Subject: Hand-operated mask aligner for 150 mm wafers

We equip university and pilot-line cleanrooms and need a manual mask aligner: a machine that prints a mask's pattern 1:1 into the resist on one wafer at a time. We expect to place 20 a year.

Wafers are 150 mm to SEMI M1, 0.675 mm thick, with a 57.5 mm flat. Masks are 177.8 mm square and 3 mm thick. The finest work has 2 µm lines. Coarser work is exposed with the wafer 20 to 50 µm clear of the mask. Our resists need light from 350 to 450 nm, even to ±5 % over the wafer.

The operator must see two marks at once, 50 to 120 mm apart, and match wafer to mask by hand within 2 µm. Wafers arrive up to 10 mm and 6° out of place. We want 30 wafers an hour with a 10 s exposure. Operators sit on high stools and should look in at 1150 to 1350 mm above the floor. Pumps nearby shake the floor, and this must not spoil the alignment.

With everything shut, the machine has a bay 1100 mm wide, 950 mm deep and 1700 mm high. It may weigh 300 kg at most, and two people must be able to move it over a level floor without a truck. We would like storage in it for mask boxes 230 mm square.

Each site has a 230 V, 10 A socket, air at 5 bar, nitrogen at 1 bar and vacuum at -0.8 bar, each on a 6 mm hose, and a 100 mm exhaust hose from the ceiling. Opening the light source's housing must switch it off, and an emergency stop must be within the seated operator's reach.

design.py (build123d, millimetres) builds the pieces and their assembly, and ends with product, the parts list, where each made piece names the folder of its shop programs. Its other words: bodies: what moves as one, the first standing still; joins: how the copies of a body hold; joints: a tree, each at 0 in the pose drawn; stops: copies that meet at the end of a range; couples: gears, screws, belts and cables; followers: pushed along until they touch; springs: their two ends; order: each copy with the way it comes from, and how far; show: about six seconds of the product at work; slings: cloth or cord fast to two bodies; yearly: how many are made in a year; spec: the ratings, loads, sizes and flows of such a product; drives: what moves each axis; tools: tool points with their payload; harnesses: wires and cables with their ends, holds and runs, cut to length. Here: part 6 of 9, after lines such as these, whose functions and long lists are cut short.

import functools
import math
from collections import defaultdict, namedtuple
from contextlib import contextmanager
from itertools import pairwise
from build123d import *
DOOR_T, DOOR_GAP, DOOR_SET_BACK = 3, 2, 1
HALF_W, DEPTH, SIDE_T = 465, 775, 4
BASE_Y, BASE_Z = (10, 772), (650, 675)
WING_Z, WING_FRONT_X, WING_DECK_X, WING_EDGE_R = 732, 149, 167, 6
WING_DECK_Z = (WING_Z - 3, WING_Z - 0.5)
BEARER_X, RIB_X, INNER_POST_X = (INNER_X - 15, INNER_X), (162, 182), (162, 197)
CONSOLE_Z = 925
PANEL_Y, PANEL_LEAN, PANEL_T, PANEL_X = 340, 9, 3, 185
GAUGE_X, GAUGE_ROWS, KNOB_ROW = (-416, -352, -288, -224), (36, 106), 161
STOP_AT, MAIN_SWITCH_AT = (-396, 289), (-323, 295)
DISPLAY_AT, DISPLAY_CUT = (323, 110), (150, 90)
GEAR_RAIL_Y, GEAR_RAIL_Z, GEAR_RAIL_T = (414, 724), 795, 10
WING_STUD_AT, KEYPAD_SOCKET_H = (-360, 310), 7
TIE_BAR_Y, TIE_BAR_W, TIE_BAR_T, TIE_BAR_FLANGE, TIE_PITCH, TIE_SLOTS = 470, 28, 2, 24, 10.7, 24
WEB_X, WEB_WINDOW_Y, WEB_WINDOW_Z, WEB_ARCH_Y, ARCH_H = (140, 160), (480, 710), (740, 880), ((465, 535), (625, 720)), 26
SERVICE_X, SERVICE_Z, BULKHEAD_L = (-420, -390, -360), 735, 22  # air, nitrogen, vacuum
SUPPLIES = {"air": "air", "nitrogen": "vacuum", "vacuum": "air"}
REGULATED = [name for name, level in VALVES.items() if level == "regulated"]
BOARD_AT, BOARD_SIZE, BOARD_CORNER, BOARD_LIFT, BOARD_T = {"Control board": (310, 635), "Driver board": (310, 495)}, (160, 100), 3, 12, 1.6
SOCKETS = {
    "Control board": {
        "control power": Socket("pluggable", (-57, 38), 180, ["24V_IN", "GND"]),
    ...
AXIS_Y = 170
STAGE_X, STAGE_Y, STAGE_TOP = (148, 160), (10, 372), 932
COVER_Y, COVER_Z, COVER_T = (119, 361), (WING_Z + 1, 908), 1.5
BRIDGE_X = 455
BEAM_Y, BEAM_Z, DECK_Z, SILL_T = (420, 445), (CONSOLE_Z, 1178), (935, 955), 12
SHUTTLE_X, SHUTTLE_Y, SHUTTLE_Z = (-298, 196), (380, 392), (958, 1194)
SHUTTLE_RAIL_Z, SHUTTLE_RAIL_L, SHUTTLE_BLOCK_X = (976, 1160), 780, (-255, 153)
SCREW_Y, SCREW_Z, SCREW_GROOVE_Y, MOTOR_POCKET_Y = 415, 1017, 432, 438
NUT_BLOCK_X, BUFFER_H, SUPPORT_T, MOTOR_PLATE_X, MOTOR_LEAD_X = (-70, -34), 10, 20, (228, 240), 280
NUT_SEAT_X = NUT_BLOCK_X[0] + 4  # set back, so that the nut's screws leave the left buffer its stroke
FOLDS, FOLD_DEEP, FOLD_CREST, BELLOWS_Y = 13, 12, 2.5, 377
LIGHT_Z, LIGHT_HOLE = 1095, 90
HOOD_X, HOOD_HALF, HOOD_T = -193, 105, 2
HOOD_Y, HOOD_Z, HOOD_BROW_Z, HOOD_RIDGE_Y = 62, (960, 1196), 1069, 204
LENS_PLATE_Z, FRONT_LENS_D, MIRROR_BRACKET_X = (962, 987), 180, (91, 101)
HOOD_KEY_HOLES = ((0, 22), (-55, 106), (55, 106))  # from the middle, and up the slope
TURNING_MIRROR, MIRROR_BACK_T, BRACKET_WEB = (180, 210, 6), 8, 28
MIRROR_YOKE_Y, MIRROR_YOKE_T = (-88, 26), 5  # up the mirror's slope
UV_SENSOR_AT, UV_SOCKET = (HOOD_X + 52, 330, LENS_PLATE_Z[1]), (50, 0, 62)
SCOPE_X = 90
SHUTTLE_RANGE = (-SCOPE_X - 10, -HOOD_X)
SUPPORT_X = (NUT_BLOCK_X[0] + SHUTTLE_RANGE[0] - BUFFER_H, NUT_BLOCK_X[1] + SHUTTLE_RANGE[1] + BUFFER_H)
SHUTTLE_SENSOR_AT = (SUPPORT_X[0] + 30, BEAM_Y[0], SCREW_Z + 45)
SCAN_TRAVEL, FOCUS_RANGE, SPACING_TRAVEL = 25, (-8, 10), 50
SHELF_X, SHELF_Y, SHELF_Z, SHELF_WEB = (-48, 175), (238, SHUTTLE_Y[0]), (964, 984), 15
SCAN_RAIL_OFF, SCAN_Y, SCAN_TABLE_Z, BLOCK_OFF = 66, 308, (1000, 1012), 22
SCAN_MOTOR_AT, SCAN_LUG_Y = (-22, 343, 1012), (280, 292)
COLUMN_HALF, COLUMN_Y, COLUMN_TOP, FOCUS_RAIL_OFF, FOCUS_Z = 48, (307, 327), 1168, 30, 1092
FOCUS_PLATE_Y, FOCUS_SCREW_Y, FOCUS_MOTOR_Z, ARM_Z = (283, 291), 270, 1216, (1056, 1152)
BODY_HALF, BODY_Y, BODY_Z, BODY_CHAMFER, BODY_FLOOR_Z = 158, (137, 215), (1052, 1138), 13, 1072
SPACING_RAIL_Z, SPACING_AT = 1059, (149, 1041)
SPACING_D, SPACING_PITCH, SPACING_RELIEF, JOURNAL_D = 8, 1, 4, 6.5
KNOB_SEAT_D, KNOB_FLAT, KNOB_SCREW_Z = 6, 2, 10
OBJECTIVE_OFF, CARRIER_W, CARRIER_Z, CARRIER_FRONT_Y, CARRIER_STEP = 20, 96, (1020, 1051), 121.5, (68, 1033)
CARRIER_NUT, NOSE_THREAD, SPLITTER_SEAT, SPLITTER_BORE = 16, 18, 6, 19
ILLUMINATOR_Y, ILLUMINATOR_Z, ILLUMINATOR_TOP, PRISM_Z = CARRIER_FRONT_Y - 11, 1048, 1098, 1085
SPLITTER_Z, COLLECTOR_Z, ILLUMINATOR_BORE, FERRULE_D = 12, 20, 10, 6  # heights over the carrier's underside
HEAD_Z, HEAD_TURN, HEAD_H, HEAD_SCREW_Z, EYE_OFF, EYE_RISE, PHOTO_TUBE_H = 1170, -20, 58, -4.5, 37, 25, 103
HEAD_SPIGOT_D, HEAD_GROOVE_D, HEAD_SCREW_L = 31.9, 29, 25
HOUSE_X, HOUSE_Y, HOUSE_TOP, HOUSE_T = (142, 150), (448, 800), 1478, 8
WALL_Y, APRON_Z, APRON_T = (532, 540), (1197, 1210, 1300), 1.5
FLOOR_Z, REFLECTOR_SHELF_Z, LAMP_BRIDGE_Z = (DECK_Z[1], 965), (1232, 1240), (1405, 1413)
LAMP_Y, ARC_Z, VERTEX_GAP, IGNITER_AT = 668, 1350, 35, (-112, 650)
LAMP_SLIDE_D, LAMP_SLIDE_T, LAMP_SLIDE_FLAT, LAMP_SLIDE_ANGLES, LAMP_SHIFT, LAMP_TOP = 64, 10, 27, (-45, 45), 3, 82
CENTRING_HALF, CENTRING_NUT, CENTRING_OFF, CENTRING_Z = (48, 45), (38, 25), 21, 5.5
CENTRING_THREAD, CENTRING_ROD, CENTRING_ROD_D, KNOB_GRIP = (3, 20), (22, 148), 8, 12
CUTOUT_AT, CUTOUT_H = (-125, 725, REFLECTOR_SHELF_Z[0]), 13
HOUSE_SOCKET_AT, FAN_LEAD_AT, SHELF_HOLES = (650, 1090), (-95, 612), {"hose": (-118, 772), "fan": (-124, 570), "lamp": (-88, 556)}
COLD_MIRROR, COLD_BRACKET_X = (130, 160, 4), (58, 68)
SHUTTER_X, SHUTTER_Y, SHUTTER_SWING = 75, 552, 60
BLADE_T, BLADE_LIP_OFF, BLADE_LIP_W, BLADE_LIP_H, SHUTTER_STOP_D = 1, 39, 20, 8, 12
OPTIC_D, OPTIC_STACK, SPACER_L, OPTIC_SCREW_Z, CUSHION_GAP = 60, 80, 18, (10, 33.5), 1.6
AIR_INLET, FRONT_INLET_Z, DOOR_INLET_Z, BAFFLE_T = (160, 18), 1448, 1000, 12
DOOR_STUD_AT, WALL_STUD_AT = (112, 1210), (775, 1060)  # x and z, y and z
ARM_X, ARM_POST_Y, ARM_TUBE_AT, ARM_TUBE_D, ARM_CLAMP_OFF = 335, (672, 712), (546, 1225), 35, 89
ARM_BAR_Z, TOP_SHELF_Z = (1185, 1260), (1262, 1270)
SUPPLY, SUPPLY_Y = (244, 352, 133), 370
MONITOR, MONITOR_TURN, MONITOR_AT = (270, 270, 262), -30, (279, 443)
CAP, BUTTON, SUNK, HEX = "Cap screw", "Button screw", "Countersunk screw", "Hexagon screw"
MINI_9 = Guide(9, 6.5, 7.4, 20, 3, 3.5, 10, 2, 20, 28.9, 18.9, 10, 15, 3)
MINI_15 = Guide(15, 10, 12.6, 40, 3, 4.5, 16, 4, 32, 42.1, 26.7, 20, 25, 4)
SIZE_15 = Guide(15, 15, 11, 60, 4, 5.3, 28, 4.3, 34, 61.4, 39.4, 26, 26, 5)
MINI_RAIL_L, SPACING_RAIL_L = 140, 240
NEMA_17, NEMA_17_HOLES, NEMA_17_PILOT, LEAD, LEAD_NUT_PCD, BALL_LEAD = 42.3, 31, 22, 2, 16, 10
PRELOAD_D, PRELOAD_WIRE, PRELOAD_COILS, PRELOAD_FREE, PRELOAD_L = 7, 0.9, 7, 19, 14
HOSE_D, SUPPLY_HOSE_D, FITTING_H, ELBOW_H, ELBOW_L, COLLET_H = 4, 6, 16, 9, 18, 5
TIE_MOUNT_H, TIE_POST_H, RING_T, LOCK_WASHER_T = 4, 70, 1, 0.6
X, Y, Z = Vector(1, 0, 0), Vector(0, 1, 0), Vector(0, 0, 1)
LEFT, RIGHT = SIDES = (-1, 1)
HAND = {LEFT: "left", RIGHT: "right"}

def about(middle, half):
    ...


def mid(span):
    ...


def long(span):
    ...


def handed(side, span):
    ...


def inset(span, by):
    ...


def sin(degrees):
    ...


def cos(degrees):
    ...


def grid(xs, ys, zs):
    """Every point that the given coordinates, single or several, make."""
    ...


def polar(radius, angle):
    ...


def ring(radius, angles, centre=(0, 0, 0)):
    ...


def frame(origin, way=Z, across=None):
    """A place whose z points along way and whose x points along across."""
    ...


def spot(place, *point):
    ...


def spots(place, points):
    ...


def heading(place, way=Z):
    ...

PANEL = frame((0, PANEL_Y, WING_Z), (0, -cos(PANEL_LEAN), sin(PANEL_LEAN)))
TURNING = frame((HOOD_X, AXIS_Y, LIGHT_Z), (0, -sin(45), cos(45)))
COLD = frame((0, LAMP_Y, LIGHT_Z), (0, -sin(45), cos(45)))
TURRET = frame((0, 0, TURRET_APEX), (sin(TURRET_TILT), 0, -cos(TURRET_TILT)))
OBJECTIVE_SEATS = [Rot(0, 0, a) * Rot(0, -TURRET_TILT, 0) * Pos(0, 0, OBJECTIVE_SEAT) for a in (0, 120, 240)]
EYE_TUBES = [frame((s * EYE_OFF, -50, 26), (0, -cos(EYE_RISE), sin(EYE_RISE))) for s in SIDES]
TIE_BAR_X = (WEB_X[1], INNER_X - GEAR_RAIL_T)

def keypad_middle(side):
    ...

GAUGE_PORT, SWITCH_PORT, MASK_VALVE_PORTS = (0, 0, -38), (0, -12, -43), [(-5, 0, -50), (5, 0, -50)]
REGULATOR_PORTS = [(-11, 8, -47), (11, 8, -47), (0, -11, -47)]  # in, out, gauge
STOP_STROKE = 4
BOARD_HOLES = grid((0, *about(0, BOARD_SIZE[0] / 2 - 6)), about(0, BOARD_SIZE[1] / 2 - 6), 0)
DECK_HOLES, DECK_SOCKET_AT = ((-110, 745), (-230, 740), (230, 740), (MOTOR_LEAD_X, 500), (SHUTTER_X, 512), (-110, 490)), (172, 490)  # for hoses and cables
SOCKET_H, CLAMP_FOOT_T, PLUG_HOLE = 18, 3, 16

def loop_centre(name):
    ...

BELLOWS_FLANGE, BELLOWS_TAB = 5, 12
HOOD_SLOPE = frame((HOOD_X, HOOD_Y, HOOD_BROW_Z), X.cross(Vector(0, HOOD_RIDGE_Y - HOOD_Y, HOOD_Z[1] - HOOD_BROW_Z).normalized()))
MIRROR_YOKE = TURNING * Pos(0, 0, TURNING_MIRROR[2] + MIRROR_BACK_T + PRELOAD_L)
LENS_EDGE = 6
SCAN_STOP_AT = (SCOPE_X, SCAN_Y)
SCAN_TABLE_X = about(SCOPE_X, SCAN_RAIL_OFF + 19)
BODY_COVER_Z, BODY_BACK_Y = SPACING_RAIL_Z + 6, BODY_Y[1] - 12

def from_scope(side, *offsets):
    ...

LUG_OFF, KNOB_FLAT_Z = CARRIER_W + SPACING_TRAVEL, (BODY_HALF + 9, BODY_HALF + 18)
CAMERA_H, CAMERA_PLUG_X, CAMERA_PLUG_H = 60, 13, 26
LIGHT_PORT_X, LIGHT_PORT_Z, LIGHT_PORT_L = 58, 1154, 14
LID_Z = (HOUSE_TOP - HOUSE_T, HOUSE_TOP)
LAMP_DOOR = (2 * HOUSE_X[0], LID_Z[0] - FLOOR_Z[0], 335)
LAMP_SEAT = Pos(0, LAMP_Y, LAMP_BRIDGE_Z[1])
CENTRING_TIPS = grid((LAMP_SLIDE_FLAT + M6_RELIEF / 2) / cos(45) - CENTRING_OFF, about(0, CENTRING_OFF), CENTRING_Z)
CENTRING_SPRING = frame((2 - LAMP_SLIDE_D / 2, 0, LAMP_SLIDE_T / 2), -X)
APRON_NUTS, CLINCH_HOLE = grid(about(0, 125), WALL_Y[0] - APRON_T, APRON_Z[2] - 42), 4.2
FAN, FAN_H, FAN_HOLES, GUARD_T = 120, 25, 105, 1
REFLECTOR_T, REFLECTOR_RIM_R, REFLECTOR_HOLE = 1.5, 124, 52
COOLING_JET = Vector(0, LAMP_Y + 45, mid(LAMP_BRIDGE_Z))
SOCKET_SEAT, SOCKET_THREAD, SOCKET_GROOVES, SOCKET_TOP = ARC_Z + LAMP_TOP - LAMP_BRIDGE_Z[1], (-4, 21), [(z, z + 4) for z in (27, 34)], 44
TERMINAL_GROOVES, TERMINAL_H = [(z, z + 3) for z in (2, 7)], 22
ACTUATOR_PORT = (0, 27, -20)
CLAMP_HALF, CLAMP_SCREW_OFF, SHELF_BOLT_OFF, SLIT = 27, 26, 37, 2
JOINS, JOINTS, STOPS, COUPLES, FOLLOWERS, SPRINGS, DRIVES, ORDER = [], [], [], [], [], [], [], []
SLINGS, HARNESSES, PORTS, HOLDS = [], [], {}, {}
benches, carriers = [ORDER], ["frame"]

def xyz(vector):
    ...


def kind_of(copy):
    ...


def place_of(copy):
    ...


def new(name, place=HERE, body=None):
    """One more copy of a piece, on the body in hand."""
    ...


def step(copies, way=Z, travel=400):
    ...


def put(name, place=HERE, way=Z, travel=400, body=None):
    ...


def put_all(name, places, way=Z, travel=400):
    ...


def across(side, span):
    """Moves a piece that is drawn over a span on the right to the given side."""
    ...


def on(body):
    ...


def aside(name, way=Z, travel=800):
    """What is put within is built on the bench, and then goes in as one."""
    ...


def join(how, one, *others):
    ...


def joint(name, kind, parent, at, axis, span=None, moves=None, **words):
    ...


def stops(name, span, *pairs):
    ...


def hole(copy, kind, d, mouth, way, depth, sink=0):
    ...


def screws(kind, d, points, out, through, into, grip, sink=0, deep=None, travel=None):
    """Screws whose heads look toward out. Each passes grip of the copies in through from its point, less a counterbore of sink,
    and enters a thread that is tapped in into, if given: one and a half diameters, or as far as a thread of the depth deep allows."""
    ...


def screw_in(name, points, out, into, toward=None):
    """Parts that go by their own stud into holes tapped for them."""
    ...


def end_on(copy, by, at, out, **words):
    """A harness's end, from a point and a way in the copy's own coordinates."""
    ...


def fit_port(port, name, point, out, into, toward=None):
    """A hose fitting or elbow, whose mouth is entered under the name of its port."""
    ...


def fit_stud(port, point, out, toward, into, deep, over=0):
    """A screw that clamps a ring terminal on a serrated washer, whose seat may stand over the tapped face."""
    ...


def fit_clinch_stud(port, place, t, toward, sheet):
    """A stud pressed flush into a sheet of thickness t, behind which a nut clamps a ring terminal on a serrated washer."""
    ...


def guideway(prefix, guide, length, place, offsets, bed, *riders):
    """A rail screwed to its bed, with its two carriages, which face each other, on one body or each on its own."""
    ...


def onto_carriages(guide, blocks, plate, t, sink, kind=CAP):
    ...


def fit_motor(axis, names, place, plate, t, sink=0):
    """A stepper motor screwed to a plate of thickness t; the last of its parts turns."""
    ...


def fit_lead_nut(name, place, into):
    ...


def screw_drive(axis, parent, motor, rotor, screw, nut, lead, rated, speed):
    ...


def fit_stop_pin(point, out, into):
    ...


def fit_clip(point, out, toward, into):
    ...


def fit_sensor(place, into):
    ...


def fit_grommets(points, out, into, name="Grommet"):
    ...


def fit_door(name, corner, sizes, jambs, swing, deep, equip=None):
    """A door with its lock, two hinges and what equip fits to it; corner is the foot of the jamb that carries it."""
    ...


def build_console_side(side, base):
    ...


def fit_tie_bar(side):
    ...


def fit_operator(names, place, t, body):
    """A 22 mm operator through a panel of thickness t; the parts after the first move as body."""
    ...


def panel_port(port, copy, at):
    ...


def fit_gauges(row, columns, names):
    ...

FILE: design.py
def build_console(base):
    out, sides = heading(PANEL), {}
    for name, at in BOARD_AT.items():
        feet = spots(Pos(*at, BASE_Z[1]), BOARD_HOLES)
        posts = screw_in("Board standoff", feet, Z, base)
        card = put(name, (*at, BASE_Z[1] + BOARD_LIFT))
        screws(BUTTON, 3, [p + Z * (BOARD_LIFT + BOARD_T) for p in feet], Z, card, posts, BOARD_T, deep=5)
    for side in SIDES:
        sides[side] = build_console_side(side, base)
        fit_tie_bar(side)

    def onto_posts(side, panel, rows):
        for x, into in ((mid(BEARER_X), sides[side][1]), (PANEL_X + 6, f"Inner post {HAND[side]}-1")):
            screws(BUTTON, 4, spots(PANEL, grid(side * x, rows, 0)), out, panel, into, PANEL_T)

    with aside("supply panel", out, 60):
        panel = put("Supply panel", PANEL)
        fit_gauges(GAUGE_ROWS[0], GAUGE_X[1:], ("vacuum", "nitrogen", "air"))
        place = PANEL * Pos(GAUGE_X[0], GAUGE_ROWS[0], 0)
        valve = fit_operator(("Mask valve", "Mask valve lever"), place, PANEL_T, "mask valve")
        joint("mask valve", "hinge", "frame", place.position, out, [0, 90], holds_by=valve)
        for port, at in zip(("in", "out"), MASK_VALVE_PORTS):
            panel_port(f"mask valve {port}", valve[0], at)
    onto_posts(LEFT, panel, 34)
    with aside("regulator panel", out, 60):
        panel = put("Regulator panel", PANEL)
        fit_gauges(GAUGE_ROWS[1], GAUGE_X, REGULATED)
        for x, name in zip(GAUGE_X, REGULATED):
            place, knob = PANEL * Pos(x, KNOB_ROW, 0), f"{name} regulator"
            if name == "chamber":
                unit = [put("Throttle", place, -out, 30)]
                put("Panel nut", place * Rot(0, 0, 30), out, 20)
            else:
                unit = step([new("Regulator", place), new("Regulator knob", place, knob)], -out, 60)
                put("Regulator ring", place, out, 50)
                joint(knob, "hinge", "frame", spot(place, 0, 0, 16), out, holds_by=unit)  # the regulator stops it after some turns
            for port, at in zip(("in", "out", "tap"), REGULATOR_PORTS):
                panel_port(f"{name} {port}", unit[0], at)
        for x, name in ((mid(GAUGE_X[:2]), "air"), (mid(GAUGE_X[2:]), "sense")):
            switch = put("Pressure switch", PANEL * Pos(x, GAUGE_ROWS[1] + 1, -PANEL_T), -out, 50)
            screws(BUTTON, 4, spots(PANEL, grid(x, about(GAUGE_ROWS[1] + 1, 20), 0)), out, panel, switch, PANEL_T, deep=10)
            panel_port(f"{name} switch", switch, SWITCH_PORT)
    onto_posts(LEFT, panel, 128)
    with aside("display panel", out, 40):
        panel = put("Display panel", PANEL)
        display = put("Operator display", PANEL * Pos(*DISPLAY_AT, 0), -out, 30)
        screws(BUTTON, 4, spots(place_of(display), grid(about(0, DISPLAY_CUT[0] / 2 + 8), about(0, DISPLAY_CUT[1] / 2), 0)), out, panel, display, PANEL_T, deep=10)
    onto_posts(RIGHT, panel, (10, 128))
    return {side: parts[2] for side, parts in sides.items()}


def earthed_wing_deck():
    """The left deck carries the two mains switches, and so has a stud of its own for the earth wire."""
    with aside("left wing deck", -Y, 400):
        deck = put("Wing deck left")
        fit_clinch_stud("wing earth", Pos(*WING_STUD_AT, WING_DECK_Z[1]), long(WING_DECK_Z), Y, deck)
    return deck


def build_wings():
    for k, side in enumerate(SIDES, 1):
        bearer, rib = f"Wing bearer-{k}", f"Wing rib-{k}"
        deck = earthed_wing_deck() if side == LEFT else put("Wing deck right", way=-Y)
        for x, into in ((mid(BEARER_X), bearer), (mid(RIB_X), rib)):
            screws(SUNK, 3, grid(side * x, (30, 170, 305), WING_DECK_Z[1]), Z, deck, into, long(WING_DECK_Z))
        join("glue", deck, put(f"Keypad {HAND[side]}", keypad_middle(side), rising(-Y, 85), KEYPAD_SOCKET_H + 1))
    t = WING_Z - WING_DECK_Z[0]
    put("Stop plate", (*STOP_AT, WING_Z), Z, 20)
    parts = fit_operator(("Stop body", "Stop head", "Stop key"), Pos(*STOP_AT, WING_Z + 0.8), t + 0.8, "emergency stop")
    joint("emergency stop", "slide", "frame", (*STOP_AT, WING_Z), -Z, [0, STOP_STROKE], holds_by=parts[:2])
    parts = fit_operator(("Main switch", "Main switch knob"), Pos(*MAIN_SWITCH_AT, WING_Z), t, "main switch")
    joint("main switch", "hinge", "frame", (*MAIN_SWITCH_AT, WING_Z), -Z, [0, 60], holds_by=parts)


def close_console(base, deck, corner_posts):
    for side in SIDES:
        out, cover = X * side, new("Stage cover", across(side, (STAGE_X[1], STAGE_X[1] + COVER_T)))
        benches[-1].append({"put": [cover], "path": [xyz(move) for move in (out * 12, Y * -8, out * 91, Y * -400)]})
        screws(BUTTON, 3, grid(side * (STAGE_X[1] + COVER_T), inset(COVER_Y, 7), COVER_Z[1] - 7), out, cover, f"Stage side {HAND[side]}-1", COVER_T)
        front = put("Wing front", across(side, (WING_FRONT_X, HALF_W)), -Y)
        screws(SUNK, 4, grid(handed(side, inset((WING_FRONT_X, HALF_W), 7.5)), 0, 689), -Y, front, [f"Stage side {HAND[side]}-1", f"Wing bearer-{SIDES.index(side) + 1}"], BASE_Y[0])
    with aside("rear panel", Y):
        panel = put("Rear panel")
        for name, at in zip(SUPPLIES, grid(SERVICE_X, DEPTH, SERVICE_Z)):
            PORTS[f"{name} inlet"] = end_on(put("Bulkhead", frame(at, Y), Y), "fitting", (0, 0, -BULKHEAD_L), -Z)
        put_all("Panel nut", [frame(at, -Y) for at in grid(SERVICE_X, BASE_Y[1], SERVICE_Z)], -Y)
    for z, into in ((mid(BASE_Z), base), (mid(DECK_Z), deck)):
        screws(BUTTON, 4, grid((-400, -200, 200, 400), DEPTH, z), Y, panel, into, DEPTH - BASE_Y[1])
    screws(BUTTON, 4, grid(about(0, mid(BEARER_X)), DEPTH, GEAR_RAIL_Z), Y, panel, [corner_posts[side] for side in SIDES], DEPTH - BASE_Y[1])


# ---------------------------------------------------------------- Bridge, shuttle and mirror house


def build_shuttle_drive(beam):
    axis = lambda x: Vector(x, SCREW_Y, SCREW_Z)
    from_behind = lambda x, floor, into: screws(CAP, 4, grid(x, BEAM_Y[1], about(SCREW_Z, 16 if floor == SCREW_GROOVE_Y else 8)), Y, beam, into, BEAM_Y[1] - floor)
    supports, buffers = [], []
    with aside("ball screw", -Y):
        screw, nut = step([new("Shuttle screw", frame(axis(SUPPORT_X[0]), X), "shuttle screw"), new("Shuttle nut", frame(axis(NUT_SEAT_X), X), "shuttle")])
        with on("shuttle"):
            nut_block = put("Nut block", way=X)
            screws(CAP, 4, grid(NUT_SEAT_X - 5, SCREW_Y, about(SCREW_Z, 16.5)), -X, nut, nut_block, 5)
        for side, x in zip(SIDES, SUPPORT_X):
            place = frame(axis(x), X * side)
            outer, inner = step([new("Bearing outer ring", place), new("Bearing inner ring", place, "shuttle screw")], X * side)
            supports.append(put(f"Screw support {HAND[side]}", way=X * side))
            join("press", screw, inner)
            join("press", supports[-1], outer)
            buffers += screw_in("Stop buffer", [(x, SCREW_Y - 8, SCREW_Z + 32)], X * -side, supports[-1])
        coupling = put("Coupling", frame(axis(SUPPORT_X[1] + 30), X), X, body="shuttle screw")
        with aside("shuttle motor", X):
            plate = put("Shuttle motor plate")
            motor, shaft = fit_motor("shuttle", ("Shuttle motor", "Shuttle motor shaft"), frame(axis(MOTOR_PLATE_X[1]), -X), plate, long(MOTOR_PLATE_X), 3.5)
        JOINS.extend([[coupling, screw, "clamp"], [coupling, shaft, "clamp"]])
    for side, x, support in zip(SIDES, SUPPORT_X, supports):
        from_behind(x + side * 13, SCREW_GROOVE_Y, support)
    from_behind(mid(MOTOR_PLATE_X), MOTOR_POCKET_Y, plate)
    joint("shuttle", "slide", "frame", (mid(SHUTTLE_X), SHUTTLE_Y[1], mid(SHUTTLE_RAIL_Z)), X, SHUTTLE_RANGE)
    stops("shuttle", SHUTTLE_RANGE, *((nut_block, buffer) for buffer in buffers))
    screw_drive("shuttle", "frame", motor, shaft, screw, nut, BALL_LEAD, 150, 120)
    return nut_block


def build_bridge():
    webs = ("Web-1", "Web-2")
    with aside("bridge"):
        beam = put("Beam")
        with aside("top deck", Y):
            deck = put("Top deck")
            fit_grommets([(*at, DECK_Z[0]) for at in DECK_HOLES], -Z, deck)
            fit_deck_holds(deck)
            put("Deck socket", (*DECK_SOCKET_AT, DECK_Z[1]), Z, 20)
            posts = {side: put("Arm post", across(side, (ARM_X, ARM_X))) for side in SIDES}
            for side in SIDES:
                screws(CAP, 8, grid(side * ARM_X, about(mid(ARM_POST_Y), 10), DECK_Z[0]), -Z, deck, posts[side], long(DECK_Z), 8.5)
                for name, z in (("post", 1075), ("arm", mid(ARM_BAR_Z))):
                    HOLDS[f"{HAND[side]} {name}"] = fit_tie((side * ARM_X, ARM_POST_Y[1], z), Y, Z, posts[side], 7)
        screws(CAP, 8, grid((-420, -300, -180, -60, 60, 180, 300, 420), BEAM_Y[0], mid(DECK_Z)), -Y, beam, deck, long(BEAM_Y), 8.5)
        blocks = [b for z in SHUTTLE_RAIL_Z for b in guideway("Shuttle", SIZE_15, SHUTTLE_RAIL_L, frame((0, BEAM_Y[0], z), -Y), SHUTTLE_BLOCK_X, beam, "shuttle")]
        nut_block = build_shuttle_drive(beam)
        fit_sensor(frame(SHUTTLE_SENSOR_AT, -Y), beam)
        HOLDS["behind beam"] = fit_tie((-118, BEAM_Y[1], 1005), Y, Z, beam, 4)
    for side, web in zip(SIDES, webs):
        screws(CAP, 8, grid(side * mid(WEB_X), (470, 600, 735), DECK_Z[1]), Z, deck, web, long(DECK_Z), 8.5)
    sill = put("Sill", way=Z, travel=10)
    screws(SUNK, 5, grid(about(0, mid(WEB_X)), 386, CONSOLE_Z + SILL_T), Z, sill, webs, SILL_T)
    return deck, beam, blocks, nut_block, posts


def build_shuttle(deck, beam, blocks, nut_block):
    t = long(SHUTTLE_Y)
    with on("shuttle"):
        plate = put("Shuttle plate")
        onto_carriages(SIZE_15, blocks, plate, t, 4.5)
        screws(CAP, 5, grid(inset(NUT_BLOCK_X, 9), SHUTTLE_Y[0], SCREW_Z + 21), -Y, plate, nut_block, t, 5.5)
    for side, end in zip(SIDES, SHUTTLE_X):
        out, x, wall = X * side, side * HALF_W, HALF_W - BRIDGE_X
        cover = put(f"Bellows {HAND[side]}", (min(side * BRIDGE_X, end), BELLOWS_Y, SHUTTLE_Z[0]), out)
        SLINGS.append([cover, "frame", "shuttle"])
        with on("shuttle"):
            tab_x = end - side * BELLOWS_TAB / 2
            strip = put("Bellows strip", (tab_x, SHUTTLE_Y[1] + BELLOWS_FLANGE, LIGHT_Z))
            screws(CAP, 3, grid(tab_x, SHUTTLE_Y[0], about(LIGHT_Z, 20)), -Y, [plate, cover], strip, t + BELLOWS_FLANGE, 5, 4)
        end_plate = put(f"Cheek {HAND[side]}", way=out)
        screws(SUNK, 6, grid(x, mid(BEAM_Y), (950, 1057, 1166)), out, end_plate, beam, wall)
        screws(SUNK, 6, grid(x, (591, 751), mid(DECK_Z)), out, end_plate, deck, wall)
        screws(SUNK, 4, grid(x, BELLOWS_Y + 18, (989, 1163)), out, end_plate, cover, wall, deep=4.5)
    return plate


def fit_shuttle_lid(plate):
    with on("shuttle"):
        lid = put("Shuttle lid")
        screws(BUTTON, 4, grid((-220, 160), mid(SHUTTLE_Y), HOOD_Z[1]), Z, lid, plate, HOOD_T)
        knob_at = Vector(-140, mid(SHUTTLE_Y), HOOD_Z[1])
        hole(lid, "clear", 4, knob_at, -Z, HOOD_T)
        hole(plate, "tap", 4, knob_at - Z * HOOD_T, -Z, 10)
        put("Thumb screw", knob_at)


def build_turning_mirror():
    """Each screw lies in line with a hole in the hood, and draws the mirror up against a spring."""
    out = heading(TURNING)
    seats = [MIRROR_YOKE * Pos(round(at.X), round(at.Y)) for at in spots(MIRROR_YOKE.inverse() * HOOD_SLOPE, HOOD_KEY_HOLES)]
    with aside("turning mirror", out):  # it tilts as the screws are set
        back = put("Mirror back", TURNING * Pos(0, 0, TURNING_MIRROR[2]))
        join("glue", back, put("Turning mirror", TURNING, -out))
        put_all("Preload spring", [seat * Pos(0, 0, -PRELOAD_L) for seat in seats], out)
        yoke = put("Mirror yoke", MIRROR_YOKE, out)
        screws(CAP, 4, [spot(seat, 0, 0, MIRROR_YOKE_T) for seat in seats], out, yoke, back, MIRROR_YOKE_T + PRELOAD_L, deep=MIRROR_BACK_T)
    return yoke


def build_mirror_house(shuttle_plate):
    lens_at, bracket_x = Vector(HOOD_X, AXIS_Y, LENS_PLATE_Z[1]), about(HOOD_X, mid(MIRROR_BRACKET_X))
    with on("shuttle"):
        with aside("mirror house"):
            plate = put("Lens plate")
            put("Front lens", lens_at - Z * LENS_EDGE)
            for way in ring(1, (90, 225, 315)):
                fit_clip(lens_at + way * (FRONT_LENS_D / 2 + 8), Z, -way, plate)
            brackets = [put("Mirror bracket", across(side, MIRROR_BRACKET_X)) for side in SIDES]
            for x, bracket in zip(bracket_x, brackets):
                screws(CAP, 4, grid(x, (125, 275, 355), LENS_PLATE_Z[0]), -Z, plate, bracket, long(LENS_PLATE_Z), 12)
            screws(CAP, 3, spots(Pos(UV_SENSOR_AT), grid(0, about(0, 15), 4)), Z, put("Uv sensor", UV_SENSOR_AT, -X, 30), plate, 4)
            yoke = build_turning_mirror()
            for x, bracket in zip(bracket_x, brackets):
                screws(BUTTON, 4, spots(MIRROR_YOKE, grid(x - HOOD_X, inset(MIRROR_YOKE_Y, 12), MIRROR_YOKE_T)), heading(TURNING), yoke, bracket, MIRROR_YOKE_T)
        for x, bracket in zip(bracket_x, brackets):
            screws(CAP, 4, grid(x, SHUTTLE_Y[0] - BRACKET_WEB, (1040, 1135)), -Y, bracket, shuttle_plate, BRACKET_WEB)
        with aside("hood"):
            hood = put("Hood")
            walls = {side: put(f"Hood side {HAND[side]}", way=X * side) for side in SIDES}
            join("weld", hood, *walls.values())
        screws(SUNK, 3, grid(about(HOOD_X, 86), HOOD_Y, 977), -Y, hood, plate, HOOD_T)
        for side, wall in walls.items():
            screws(SUNK, 3, grid(HOOD_X + side * HOOD_HALF, (87, 174), 977), X * side, wall, plate, HOOD_T)
            screws(BUTTON, 3, grid(HOOD_X + side * HOOD_HALF, 232, 981), X * side, wall, plate, HOOD_T)
        _, y, z = Vector(UV_SENSOR_AT) + UV_SOCKET
        fit_grommets([(HOOD_X + HOOD_HALF, y, z)], X, walls[RIGHT], "Hood grommet")


# ---------------------------------------------------------------- Microscope


def build_scope_slides(shuttle_plate):
    x, y, z = SCAN_MOTOR_AT
    offsets, travel = about(0, BLOCK_OFF), [-SCAN_TRAVEL, SCAN_TRAVEL]
    with on("shuttle"):
        with aside("scope shelf"):
            shelf, motor_plate = put("Scope shelf"), put("Scan motor plate")
            screws(CAP, 4, grid(about(x, 8), y - 5, SHELF_Z[0]), -Z, shelf, motor_plate, long(SHELF_Z), 10)
            scan_motor, scan_rotor = fit_motor("scope y", ("Scan motor", "Scan screw"), frame(SCAN_MOTOR_AT, -Y), motor_plate, 10, 4)
        screws(CAP, 6, grid((SCOPE_X - 32, SCOPE_X, SCOPE_X + 32), SHELF_Y[1] - SHELF_WEB, mid(SHELF_Z)), -Y, shelf, shuttle_plate, SHELF_WEB)
        blocks = [b for at in about(SCOPE_X, SCAN_RAIL_OFF) for b in guideway("Mini", MINI_15, MINI_RAIL_L, frame((at, SCAN_Y, SHELF_Z[1]), Z, -Y), offsets, shelf, "scope y")]
        scan_pin = fit_stop_pin((*SCAN_STOP_AT, SHELF_Z[1]), Z, shelf)
    with on("scope y"):
        with aside("column"):
            table, column = put("Scan table"), put("Column")
            screws(CAP, 6, grid(about(SCOPE_X, 16), mid(COLUMN_Y), SCAN_TABLE_Z[0]), -Z, table, column, long(SCAN_TABLE_Z), 6.5)
        onto_carriages(MINI_15, blocks, table, long(SCAN_TABLE_Z), 3.5)
        with aside("scan lug", -Y, 60):
            lug = put("Scan lug")
            scan_nut = fit_lead_nut("Scan nut", frame((x, SCAN_LUG_Y[1], z), -Y), lug)
        screws(CAP, 4, grid(about(SCAN_TABLE_X[0] + 14, 6), mid(SCAN_LUG_Y), z + 14), Z, lug, table, z + 14 - SCAN_TABLE_Z[1])
        source = put("Light source", (SCOPE_X, COLUMN_Y[1], LIGHT_PORT_Z))
        screws(CAP, 4, grid(SCOPE_X, COLUMN_Y[0], (1065, 1145)), -Y, column, source, long(COLUMN_Y), 6)
        blocks = [b for at in about(SCOPE_X, FOCUS_RAIL_OFF) for b in guideway("Mini", MINI_15, MINI_RAIL_L, frame((at, COLUMN_Y[0], FOCUS_Z), -Y, Z), offsets, column, "focus")]
        focus_pin = fit_stop_pin((SCOPE_X, COLUMN_Y[0], FOCUS_Z), -Y, column)
    with on("focus"):
        with aside("scope arm", -Y):
            slide, arm = put("Focus plate"), put("Scope arm", way=-Y)
            points = grid(about(SCOPE_X, 30), FOCUS_PLATE_Y[1], ARM_Z[1] - 10) + grid(SCOPE_X, FOCUS_PLATE_Y[1], ARM_Z[0] + 10)
            screws(SUNK, 5, points, Y, slide, arm, long(FOCUS_PLATE_Y))
            focus_nut = fit_lead_nut("Focus nut", frame((SCOPE_X, FOCUS_SCREW_Y, ARM_Z[1]), -Z), arm)
        onto_carriages(MINI_15, blocks, slide, long(FOCUS_PLATE_Y), 3.5)
    with on("scope y"):
        with aside("focus motor"):
            mount = put("Focus motor mount")
            focus_motor, focus_rotor = fit_motor("focus", ("Focus motor", "Focus motor cap", "Focus screw"), frame((SCOPE_X, FOCUS_SCREW_Y, FOCUS_MOTOR_Z), -Z), mount, 8)
        screws(CAP, 5, grid(about(SCOPE_X, 15), mid(COLUMN_Y), COLUMN_TOP + 12), Z, mount, column, 12, 5.5)
    joint("scope y", "slide", "shuttle", (SCOPE_X, SCAN_Y, SCAN_TABLE_Z[0]), Y, travel)
    joint("focus", "slide", "scope y", (SCOPE_X, FOCUS_PLATE_Y[1], FOCUS_Z), Z, FOCUS_RANGE)
    stops("scope y", travel, (table, scan_pin))
    stops("focus", FOCUS_RANGE, (slide, focus_pin))
    screw_drive("scope y", "shuttle", scan_motor, scan_rotor, scan_rotor, scan_nut, LEAD, 150, 10)
    screw_drive("focus", "scope y", focus_motor, focus_rotor, focus_rotor, focus_nut, LEAD, 150, 5)
    return arm


def scope_place(side, y, z):
    """On the axis of an objective; the left one's parts are the right one's, turned about."""
    return frame((SCOPE_X + side * OBJECTIVE_OFF, y, z), Z, X * side)


def build_objectives(body):
    names = {side: f"{HAND[side]} objective" for side in SIDES}
    blocks = guideway("Spacing", MINI_9, SPACING_RAIL_L, frame((SCOPE_X, BODY_Y[0], SPACING_RAIL_Z), -Y), about(0, OBJECTIVE_OFF), body, *names.values())
    axis, slides, lugs = frame((SCOPE_X, *SPACING_AT), X), {}, {}
    with aside("objective slides", -Z):
        spindle = put("Spacing spindle", axis, body="spacing knob")
        for side in SIDES:
            with on(names[side]):
                slides[side] = put(f"Carrier {HAND[side]}", way=X * side)
                join("glue", slides[side], put("Beam splitter", scope_place(side, AXIS_Y, CARRIER_Z[0] + SPLITTER_SEAT)))
                tube = put("Prism tube", scope_place(side, AXIS_Y, CARRIER_Z[1]))
                join("press", slides[side], tube)
                join("glue", tube, put("Prism", scope_place(side, AXIS_Y, PRISM_Z)))
            lugs[side] = put("Spindle lug", across(side, (LUG_OFF, BODY_HALF)), X * side)
        with on("spacing knob"):
            seat = axis * Pos(0, 0, BODY_HALF + 2)
            put("Spacing knob", seat, X)
            put("Set screw", frame(spot(seat, KNOB_FLAT + 8, 0, KNOB_SCREW_Z), Y), Y, 20)
    joint("spacing knob", "hinge", "focus", spot(axis, 0, 0, mid((LUG_OFF, BODY_HALF))), -X, [0, 360 * SPACING_TRAVEL / SPACING_PITCH])
    for side, carriage in zip(SIDES, blocks):
        name, slide, out = names[side], slides[side], X * side
        screws(CAP, 4, grid(from_scope(side, mid((LUG_OFF, BODY_HALF))), about(BODY_Y[0] + 28, 7), BODY_Z[0] - 20), -Z, lugs[side], body, 20, 6)
        lamp, nose = Pos(scope_place(side, ILLUMINATOR_Y, CARRIER_Z[0]).position), scope_place(side, AXIS_Y, CARRIER_Z[0])
        with on(name):
            onto_carriages(MINI_9, [carriage], slide, BODY_Y[0] - MINI_9.height - CARRIER_FRONT_Y, 0, SUNK)
            elbow = put("Illuminator block", lamp, -Y)
            screws(BUTTON, 3, spots(lamp, grid(about(0, 8), -11, 14)), -Y, elbow, slide, 22)
            join("glue", elbow, put("Rod mirror", lamp))
            put("Collector lens", lamp * Pos(0, 0, COLLECTOR_Z))
            screw_in("Collector screw", [spot(lamp, side * 13, 0, COLLECTOR_Z)], out, elbow)
            tube = put("Illuminator tube", lamp * Pos(0, 0, ILLUMINATOR_Z - CARRIER_Z[0]))
            join("press", elbow, tube)
            screw_in("Fibre screw", [spot(lamp, 9, 0, ILLUMINATOR_TOP - CARRIER_Z[0] - 4.5)], X, tube)
            if side == LEFT:
                screw_in("Trim knob", grid(from_scope(side, CARRIER_W - 7), BODY_Y[0] - 2, SPACING_AT[1]), -Y, slide)
            pair = step([new("Nosepiece", nose), new("Turret", nose * TURRET, f"{HAND[side]} turret")], -Z)
        with on(f"{HAND[side]} turret"):
            for seat in OBJECTIVE_SEATS:
                put("Objective", nose * TURRET * seat, heading(nose * TURRET * seat), 20)
        joint(name, "slide", "focus", place_of(carriage).position, out, [0, SPACING_TRAVEL])
        stops(name, (0, SPACING_TRAVEL), (slide, slides[-side]), (slide, lugs[side]))
        COUPLES.append({"follows": name, "drive": "spacing knob", "ratio": SPACING_PITCH / 360, "between": [slide, spindle], "left": side == LEFT})
        joint(f"{HAND[side]} turret", "hinge", name, spot(nose * TURRET, 0, 0, 45), heading(nose * TURRET), holds_by=pair)


def build_microscope(arm):
    top = Vector(SCOPE_X, AXIS_Y, HEAD_Z)
    with on("focus"):
        with aside("microscope", -Y):
            body = put("Scope body")
            join("glue", body, put("Field prism", (SCOPE_X, AXIS_Y, PRISM_Z), -Y))
            build_objectives(body)
        screws(CAP, 6, grid(SCOPE_X, BODY_BACK_Y, (1080, 1118)), -Y, body, arm, BODY_Y[1] - BODY_BACK_Y)
        points = grid(about(SCOPE_X, 85), BODY_Y[0], BODY_Z[1] - 5) + grid(about(SCOPE_X, BODY_HALF - 7), BODY_Y[0], BODY_FLOOR_Z)
        screws(SUNK, 3, points, -Y, put("Scope cover", way=X), body, 2)
        neck, collar = put("Scope neck", (SCOPE_X, AXIS_Y, BODY_Z[1])), put("Head ring", frame(top, Z, -Y))
        screws(CAP, 4, ring(23, (90, 210, 330), top), Z, [collar, neck], body, HEAD_Z - BODY_Z[1], 4.5)
        place = Pos(top) * Rot(0, 0, HEAD_TURN)
        join("glue", *step([new("Viewing head", place), *(new("Eye lens", place * tube) for tube in EYE_TUBES)]))
        put("Head screw", frame(top + (0, -HEAD_GROOVE_D / 2 - HEAD_SCREW_L, HEAD_SCREW_Z), -Y), -Y, 30)
        camera_at = top + Z * (HEAD_H + PHOTO_TUBE_H)
        step([new("Camera", camera_at), *(new("Camera socket", camera_at + Vector(x, 0, CAMERA_H)) for x in about(0, CAMERA_PLUG_X))])

# ---------------------------------------------------------------- Lamp house


def build_shutter(wall):
    place = frame((SHUTTER_X, WALL_Y[0], LIGHT_Z), Y)
    end = place * Pos(0, 0, SHUTTER_Y - WALL_Y[0])
    case, shaft = step([new("Shutter actuator", place), new("Shutter shaft", place, "shutter")], -Y)
    screws(SUNK, 3, spots(place, ring(12.5, (0, 120, 240), (0, 0, HOUSE_T))), Y, wall, case, HOUSE_T)
    PORTS["shutter"] = end_on(case, "fitting", ACTUATOR_PORT, Y)
    ends = zip((0, SHUTTER_SWING), handed(LEFT, about(0, BLADE_LIP_OFF + SHUTTER_STOP_D / 2)))
    buffers = screw_in("Shutter stop", [spot(place * Rot(0, 0, angle), -SHUTTER_X, off, HOUSE_T) for angle, off in ends], Y, wall)
    with on("shutter"):
        hub = put("Shutter hub", end, Y)
        put("Set screw", frame(spot(end, 10, 0, -5), X), X, 20)
        blade = put("Shutter blade", end, Y)
        screws(BUTTON, 3, spots(end, grid(0, about(0, 8), BLADE_T)), Y, blade, hub, BLADE_T)
    joint("shutter", "hinge", "frame", spot(place, 0, 0, -8), Y, [0, SHUTTER_SWING])
    stops("shutter", (0, SHUTTER_SWING), *((blade, buffer) for buffer in buffers))
    DRIVES.append({"joint": "shutter", "by": [case, shaft], "rated": 0.3, "peak": 0.36, "speed": 600, "brake": False})


def build_optics(wall):
    place, z = frame((0, WALL_Y[0], LIGHT_Z), -Y), OPTIC_STACK
    spacer = ("Optics spacer", SPACER_L)
    with aside("optics tube", -Y):
        tube = put("Optics tube", place)
        put("Optics cushion", place * Pos(0, 0, OPTIC_STACK + CUSHION_GAP / 2), Y)
        for name, t in (("Filter glass", 3), spacer, ("Condenser", 6), spacer, ("Aperture plate", 3), spacer, ("Integrator", 14)):
            z -= t
            put(name, place * Pos(0, 0, z), Y)
        put_all("Set screw", spots(place, grid(0, OPTIC_D / 2 + 8, OPTIC_SCREW_Z)))
    screws(CAP, 4, spots(place, ring(42, (45, 135, 225, 315), (0, 0, 6))), -Y, tube, wall, 6)


def build_lamp_mount():
    seat, arc = LAMP_SEAT.position, Vector(0, LAMP_Y, ARC_Z)
    with aside("lamp mount"):
        bridge = put("Lamp bridge")
        fit_port("cooling jet", "Hose elbow", COOLING_JET, Y, bridge, -X)
        put("Lamp slide", seat)
        put("Preload spring", LAMP_SEAT * CENTRING_SPRING, -X, 20)
        corners = grid(*(about(0, half - 7) for half in CENTRING_HALF), LAMP_SLIDE_T + 4)
        screws(CAP, 4, spots(LAMP_SEAT, corners), Z, put("Centring ring", seat), bridge, LAMP_SLIDE_T + 4)
        with aside("lamp socket"):
            fit_stud("anode", seat + polar(9.5, 240) + Z * SOCKET_TOP, Z, polar(1, 240), put("Lamp socket", seat), 7)
            put("Socket nut", seat + Z * LAMP_SLIDE_T, -Z)
        step([new("Lamp bulb", arc), new("Lamp base", arc), new("Lamp base", frame(arc, -Z))], -Z)
        fit_stud("cathode", arc - X * 9 - Z * (LAMP_TOP + TERMINAL_H), -Z, -X, put("Lamp terminal", frame(arc - Z * LAMP_TOP, -Z), -Z), 7)
    return bridge


def fit_baffle(place, onto, t):
    """Its screws pass through the wall from inside."""
    out = heading(place, -Y)
    screws(BUTTON, 4, spots(place, grid(about(0, 97.5), t, -2)), -out, onto, put("Inlet baffle", place, out), t, deep=6)


def equip_lamp_door(leaf):
    y = HOUSE_Y[1] - DOOR_SET_BACK
    fit_baffle(frame((0, y, DOOR_INLET_Z), Z, -X), leaf, DOOR_T)
    fit_clinch_stud("door earth", frame((DOOR_STUD_AT[0], y, DOOR_STUD_AT[1]), Y), DOOR_T, -Z, leaf)


def build_right_house_side():
    with aside("right house side", X):
        wall = put("House side right")
        fit_stud("wall earth", (HOUSE_X[0], *WALL_STUD_AT), -X, Z, wall, HOUSE_T)
    return wall


def build_left_house_side():
    with aside("left house side", -X):
        wall = put("House side left")
        at_door = frame((-HOUSE_X[0], HOUSE_Y[1] - DOOR_SET_BACK - DOOR_T, LIGHT_Z), X, -Z)
        at_lid = frame((-HOUSE_X[0], LAMP_Y + 94, LID_Z[0]), X, Y)
        for place, way in ((at_door, Y), (at_lid, Z)):  # the door presses one switch and the lid the other
            screws(CAP, 3, spots(place, grid(about(0, 7), -26, 16)), X, put("Door switch", place, way), wall, 16, deep=4)
        HOLDS["lid loop"] = fit_cable_clamp("Lead clamp", (-HOUSE_X[0], LAMP_Y + 81, 1370), X, Y, wall, deep=3, d=3)
        for name, y, z in (("house", 88, 1165), ("house top", 62, 1330)):
            HOLDS[name] = fit_cable_clamp("Hose clamp", (-HOUSE_X[0], LAMP_Y + y, z), X, Y, wall, deep=3, d=3)
        for name, z in (("fan low", 1170), ("fan high", 1340)):
            HOLDS[name] = fit_cable_clamp("Hose clamp", (-HOUSE_X[0], 598, z), X, -Y, wall, deep=3, d=3) | {"along": xyz(Z)}
        fit_stud("house earth", (-HOUSE_X[0], HOUSE_SOCKET_AT[0], 1185), X, -Z, wall, HOUSE_T)
        put("House socket", frame((-HOUSE_X[1], *HOUSE_SOCKET_AT), -X), -X)
    return wall


def build_lamp_house(deck):
    floor_top = FLOOR_Z[1]
    with aside("lamp house"):
        with aside("lamp house front"):
            front = put("House front")
            build_shutter(front)
            build_optics(front)
            HOLDS["lamp lead"] = fit_cable_clamp("Lead clamp", (-60, WALL_Y[1], 1350), Y, -X, front, deep=3, d=3)
            HOLDS["house front"] = fit_tie((SHUTTER_X, WALL_Y[0], 1005), -Y, Z, front, HOSE_D)
            fit_baffle(Pos(0, WALL_Y[0], FRONT_INLET_Z), front, HOUSE_T)
            with aside("house apron", -Y):
                join("press", put("House apron"), *put_all("Clinch nut", [frame(at, -Y) for at in APRON_NUTS], -Y, 10))
            screws(BUTTON, 3, [at + Y * (APRON_T + HOUSE_T) for at in APRON_NUTS], Y, front, None, HOUSE_T, deep=4)
        with aside("lamp house floor", Y):
            floor = put("House floor")
            sink = put("Heat sink", (0, LAMP_Y, floor_top))
            screws(CAP, 4, grid(about(0, 48), about(LAMP_Y, 60), floor_top + 6), Z, sink, floor, 6)
            igniter = put("Igniter", (*IGNITER_AT, floor_top))
            screws(BUTTON, 4, grid(IGNITER_AT[0], about(IGNITER_AT[1], 63), floor_top + 3), Z, igniter, floor, 3)
            brackets = {side: put(f"Cold bracket {HAND[side]}") for side in SIDES}
            put("Cold mirror", COLD, heading(COLD))
            for side, bracket in brackets.items():
                x = side * mid(COLD_BRACKET_X)
                screws(SUNK, 5, grid(x, (620, 730), FLOOR_Z[0]), -Z, floor, bracket, long(FLOOR_Z))
                for end in SIDES:
                    fit_clip(spot(COLD, x, end * (COLD_MIRROR[1] / 2 + 8), 0), heading(COLD), heading(COLD, Y * -end), bracket)
        screws(SUNK, 4, grid((-110, 0, 110), WALL_Y[0], mid(FLOOR_Z)), -Y, front, floor, HOUSE_T)
        with aside("reflector", Y):
            shelf = put("Reflector shelf")
            seat = Vector(0, LAMP_Y, REFLECTOR_SHELF_Z[1])
            screws(BUTTON, 3, ring(REFLECTOR_RIM_R - 4, (45, 135, 225, 315), seat + Z * REFLECTOR_T), Z, put("Reflector", seat), shelf, REFLECTOR_T)
            screw_in("Thermal cutout", [CUTOUT_AT], -Z, shelf)
        screws(SUNK, 4, grid(about(0, 110), WALL_Y[0], mid(REFLECTOR_SHELF_Z)), -Y, front, shelf, HOUSE_T)
        walls = {LEFT: build_left_house_side(), RIGHT: build_right_house_side()}

        def from_both_sides(ys, zs, into, d=4):
            for side, wall in walls.items():
                screws(SUNK, d, grid(side * HOUSE_X[1], ys, zs), X * side, wall, into, HOUSE_T)

        from_both_sides(mid(WALL_Y), (1000, 1110, 1450), front, 3)
        from_both_sides((620, 780), mid(FLOOR_Z), floor)
        from_both_sides(770, mid(REFLECTOR_SHELF_Z), shelf)
        from_both_sides(about(LAMP_Y, 30), mid(LAMP_BRIDGE_Z), build_lamp_mount())
        for place in (frame(tip, X) for tip in spots(LAMP_SEAT, CENTRING_TIPS)):
            spindle = put("Centring spindle", place, X, 150)  # spindles, slide and socket move when the arc is set
            join("clamp", spindle, put("Centring knob", place * Pos(0, 0, CENTRING_ROD[1] - KNOB_GRIP), X, 20))
    screws(CAP, 6, grid(about(0, 80), (570, 750), floor_top), Z, floor, deck, long(FLOOR_Z))
    fit_door("Lamp door", Pos(HOUSE_X[0], HOUSE_Y[1], FLOOR_Z[0]) * Rot(0, 0, 180), LAMP_DOOR, [walls[RIGHT]] * 2, 180, 7, equip_lamp_door)
    with aside("lamp house lid"):
        lid, fan_at = put("House lid"), Vector(0, LAMP_Y, HOUSE_TOP)
        fan, guard, collar = put("Fan", fan_at), put("Fan guard", fan_at + Z * FAN_H), put("Exhaust collar", fan_at + Z * (FAN_H + GUARD_T))
        grip = FAN_H + GUARD_T + 4
        screws(CAP, 4, grid(about(0, FAN_HOLES / 2), about(LAMP_Y, FAN_HOLES / 2), HOUSE_TOP + grip), Z, [collar, guard, fan], lid, grip, deep=HOUSE_T)
        fit_grommets([(*FAN_LEAD_AT, HOUSE_TOP)], Z, lid, "Small grommet")
    from_both_sides((570, 770), mid(LID_Z), lid, 3)


# ---------------------------------------------------------------- Arms, lamp supply and monitor

SUPPLY_PLACE = Pos(-ARM_X, SUPPLY_Y, TOP_SHELF_Z[1])
MONITOR_PLACE = Pos(*MONITOR_AT, TOP_SHELF_Z[1]) * Rot(0, 0, MONITOR_TURN)


def build_arm(side, post, shelf_name, shelf_place):
    x, (y, z) = side * ARM_X, ARM_TUBE_AT
    with aside(f"{HAND[side]} arm"):
        arm = put("Arm", across(side, (ARM_X, ARM_X)))
        tube = put("Arm tube", frame((x, y, z), X), X)
        screws(CAP, 6, [(x, y - CLAMP_HALF, z + CLAMP_SCREW_OFF)], -Y, arm, arm, CLAMP_HALF + 1, 6.5)
        clamps = {end: put("Shelf clamp", (x + end * ARM_CLAMP_OFF, y, z), X * end) for end in SIDES}
        for end, clamp in clamps.items():
            screws(CAP, 5, [spot(place_of(clamp), 0, 6 - CLAMP_HALF, -CLAMP_SCREW_OFF)], -Y, clamp, clamp, CLAMP_HALF - 5, 5.5)
            join("press", tube, put("Tube plug", frame((x + end * (ARM_CLAMP_OFF + 16), y, z), X * end), X * end))
        join("clamp", tube, arm, *clamps.values())
        shelf = put(shelf_name, shelf_place)
        for end, clamp in clamps.items():
            screws(HEX, 8, grid(x + end * ARM_CLAMP_OFF, about(y, SHELF_BOLT_OFF), TOP_SHELF_Z[0] - 8), -Z, clamp, shelf, 8, deep=long(TOP_SHELF_Z))
    screws(CAP, 8, grid(x, ARM_POST_Y[1], inset(ARM_BAR_Z, 16)), Y, post, arm, long(ARM_POST_Y), 15)
    return shelf


def build_instruments(posts):
    shelf = build_arm(LEFT, posts[LEFT], "Supply shelf", SUPPLY_PLACE)
    unit = [new(name, SUPPLY_PLACE) for name in ("Lamp supply", "Lamp supply front", "Lamp supply display", "Lamp supply keys")]
    step([*unit, new("Lamp supply switch", SUPPLY_PLACE * Pos(66, 0, 99))])
    join("rests", shelf, unit[0])
    shelf = build_arm(RIGHT, posts[RIGHT], "Monitor shelf", MONITOR_PLACE)
    join("rests", shelf, step([new("Monitor", MONITOR_PLACE), new("Monitor screen", MONITOR_PLACE)])[0])


# ---------------------------------------------------------------- Hoses, light guides and cables

CLEAR_HOSE, HOSE, SUPPLY_HOSE, HOT_HOSE = ("clear PU hose 4 mm", HOSE_D), ("blue PU hose 4 mm", HOSE_D), ("blue PU hose 6 mm", SUPPLY_HOSE_D), ("clear PTFE hose 4 mm", HOSE_D)
CORE_COLOURS, MAINS_COLOURS = ("brown", "white", "blue", "black", "grey", "pink", "red", "violet"), ("brown", "blue", "green-yellow")
MOTOR_CABLE, KEYPAD_CABLE, ARC_LEADS = ("4x0.25 grey robot cable", 4.8), ("8x0.14 grey cable", 4.9), (("ARC+", "red"), ("ARC-", "white"))  # the white lead stays cool where it crosses the beam


def line(name, kind, d, first, second, length, points, after="@lamp house lid", **words):
    """One hose, light guide or ready-made cable between two ends."""
    HARNESSES.append({"name": name, "after": after, "ends": {"a": first, "b": second}, "runs": [{"via": ["a", length, *map(xyz, points), "b"], **words}],
                      "cables": [{"kind": kind, "d": d, "from": "a", "to": "b"}]})


def course(stations, slack=0):
    """The cut length and some points of a fair curve through (point, way) stations."""
    curves = []
    for (a, leaving), (b, arriving) in pairwise(stations):
        reach = lambda way: way * ((b - a).length / (3 * cos(min(way.get_angle(b - a), 100) / 2) ** 2))
        curves.append(Edge.make_bezier(a, a + reach(leaving), b - reach(arriving), b))
    points = [[round(v) for v in curve.position_at(t)] for curve in curves for t in (0.25, 0.5, 0.75, 1)]
    return [round(sum(curve.length for curve in curves) + slack + 0.3), *points[:-1]]


# How far from its end's face a run begins, and how high a board's socket stands.
STANDS_OUT = {"ferrule": 5, "ring": 11, "spade": 15, "JST": 3, "Micro-Fit": 8, "pluggable": 10, "IDC": 5, "C13": 44, "M23": 64, "BNC": 28, "M8": 30}
SOCKET_HEIGHT = {"JST": 7, "IDC": 9, "Micro-Fit": 10, "pluggable": 12}


def station(key, sense):
    """Where a run leaves (sense 1) or reaches (sense -1) a hold or a port, and its way there."""
    if key in HOLDS:
        return Vector(HOLDS[key]["at"]), Vector(HOLDS[key]["along"])
    end = PORTS[key]
    if "board" in end:
        socket = SOCKETS[kind_of(end["board"])][key]
        return spot(place_of(end["board"]), *socket.at, BOARD_T + SOCKET_HEIGHT[socket.kind] + STANDS_OUT[socket.kind]), Z * sense
    return Vector(end["at"]) + Vector(end["out"]) * STANDS_OUT.get(end["by"].split()[0], 0), Vector(end["out"]) * sense


def harness(name, after, paths, guides=None, slack=None, later=None, words=None, **contents):
    """Runs along paths of ports and holds. For the stretch that ends at a name, guides gives the stations that it passes,
    slack its spare length and words its cover; later names the step after which a port is plugged or a hold is closed."""
    guides, slack, later, words = guides or {}, slack or {}, later or {}, words or {}
    ends, holds = ({key: known[key] | ({"after": later[key]} if key in later else {}) for path in paths for key in path if key in known} for known in (PORTS, HOLDS))
    runs = []
    for a, b in dict.fromkeys(pair for path in paths for pair in pairwise(path)):
        via = [a, *course([station(a, 1), *((Vector(at), way) for at, way in guides.get(b, ())), station(b, -1)], slack.get(b, 0)), b]
        runs.append({"via": via, **words[b]} if b in words else via)
    HARNESSES.append({"name": name, "after": after, "ends": ends, "holds": holds, "runs": runs, **contents})


def lay_hoses(name, kind, after, hoses, guides=None, **words):
    harness(name, after, hoses, guides, cables=[cable(*kind, hose) for hose in hoses], **words)


def cable(kind, d, path, nets=(), amps=0.02, pins=None, colours=CORE_COLOURS):
    """A cable from a path's first port to its last; its nets lie on the given pins of the first, and from pin 1 on at the last."""
    cores = [[net, str(pin), str(k + 1), colour, amps * (net != "PE")] for k, (net, pin, colour) in enumerate(zip(nets, pins or range(1, 9), colours))]
    return {"kind": kind, "d": d, "from": path[0], "to": path[-1], **({"cores": cores} if cores else {})}


def board_cable(kind, d, path, amps=0.02, **words):
    return cable(kind, d, path, SOCKETS[kind_of(PORTS[path[0]]["board"])][path[0]].nets, amps, **words)


def sensor_cable(path):
    return board_cable("3x0.14 black robot cable", 3.2, path, colours=("brown", "blue", "black"))


def hoses_across(count):
    return 1.2 * HOSE_D * math.sqrt(count)


def tie(copy, top, out, along, d):
    """A tie that holds a bundle, d across, on the top of a mount or rod."""
    return {"tie": copy, "at": xyz(top + out * round(d / 2 + 0.1, 1)), "along": xyz(along)}


def fit_tie(point, out, along, onto, d, way=None):
    mount = put("Tie mount", frame(point, out, along), way or out, 40 if way else 15)
    join("glue", onto, mount)
    return tie(mount, Vector(point) + out * TIE_MOUNT_H, out, along, d)


def fit_tie_post(point, out, along, into, d):
    mount, = screw_in("Tie post", [point], out, into, along)
    return tie(mount, Vector(point) + out * TIE_POST_H, out, along, d)


def on_bar(name, x, out, along, d):
    """A tie on the tie bar's bridge that lies nearest to x."""
    middle = math.copysign(mid(TIE_BAR_X), x)
    bridge = Vector(middle + TIE_PITCH * round((x - middle) / TIE_PITCH), TIE_BAR_Y - TIE_BAR_T / 2, GEAR_RAIL_Z)
    HOLDS[name] = tie(f"Tie bar-{1 if x < 0 else 2}", bridge + out * (TIE_BAR_T / 2), out, along, d)
    return name


def rising(way, angle):
    return way * cos(angle) + Z * sin(angle)


def breakout(name, point, along):
    HOLDS[name] = {"at": xyz(point), "along": xyz(along)}
    return name


def fit_cable_clamp(name, point, out, toward, into, deep=None, d=4, sheet=0):
    """A clamp on a tapped hole or, on a sheet of the given thickness, with a nut behind it."""
    clamp, head = put(name, frame(point, out, toward), out, 20), [Vector(point) + out * CLAMP_FOOT_T]
    if sheet:
        screws(BUTTON, d, head, out, [clamp, into], None, CLAMP_FOOT_T + sheet)
        put("Clamp nut", frame(Vector(point) - out * sheet, -out), -out, 12)
    else:
        screws(BUTTON, d, head, out, clamp, into, CLAMP_FOOT_T, deep=deep)
    place = place_of(clamp)
    return {"by": clamp, "at": xyz(spot(place, *loop_centre(name))), "along": xyz(heading(place, Y))}
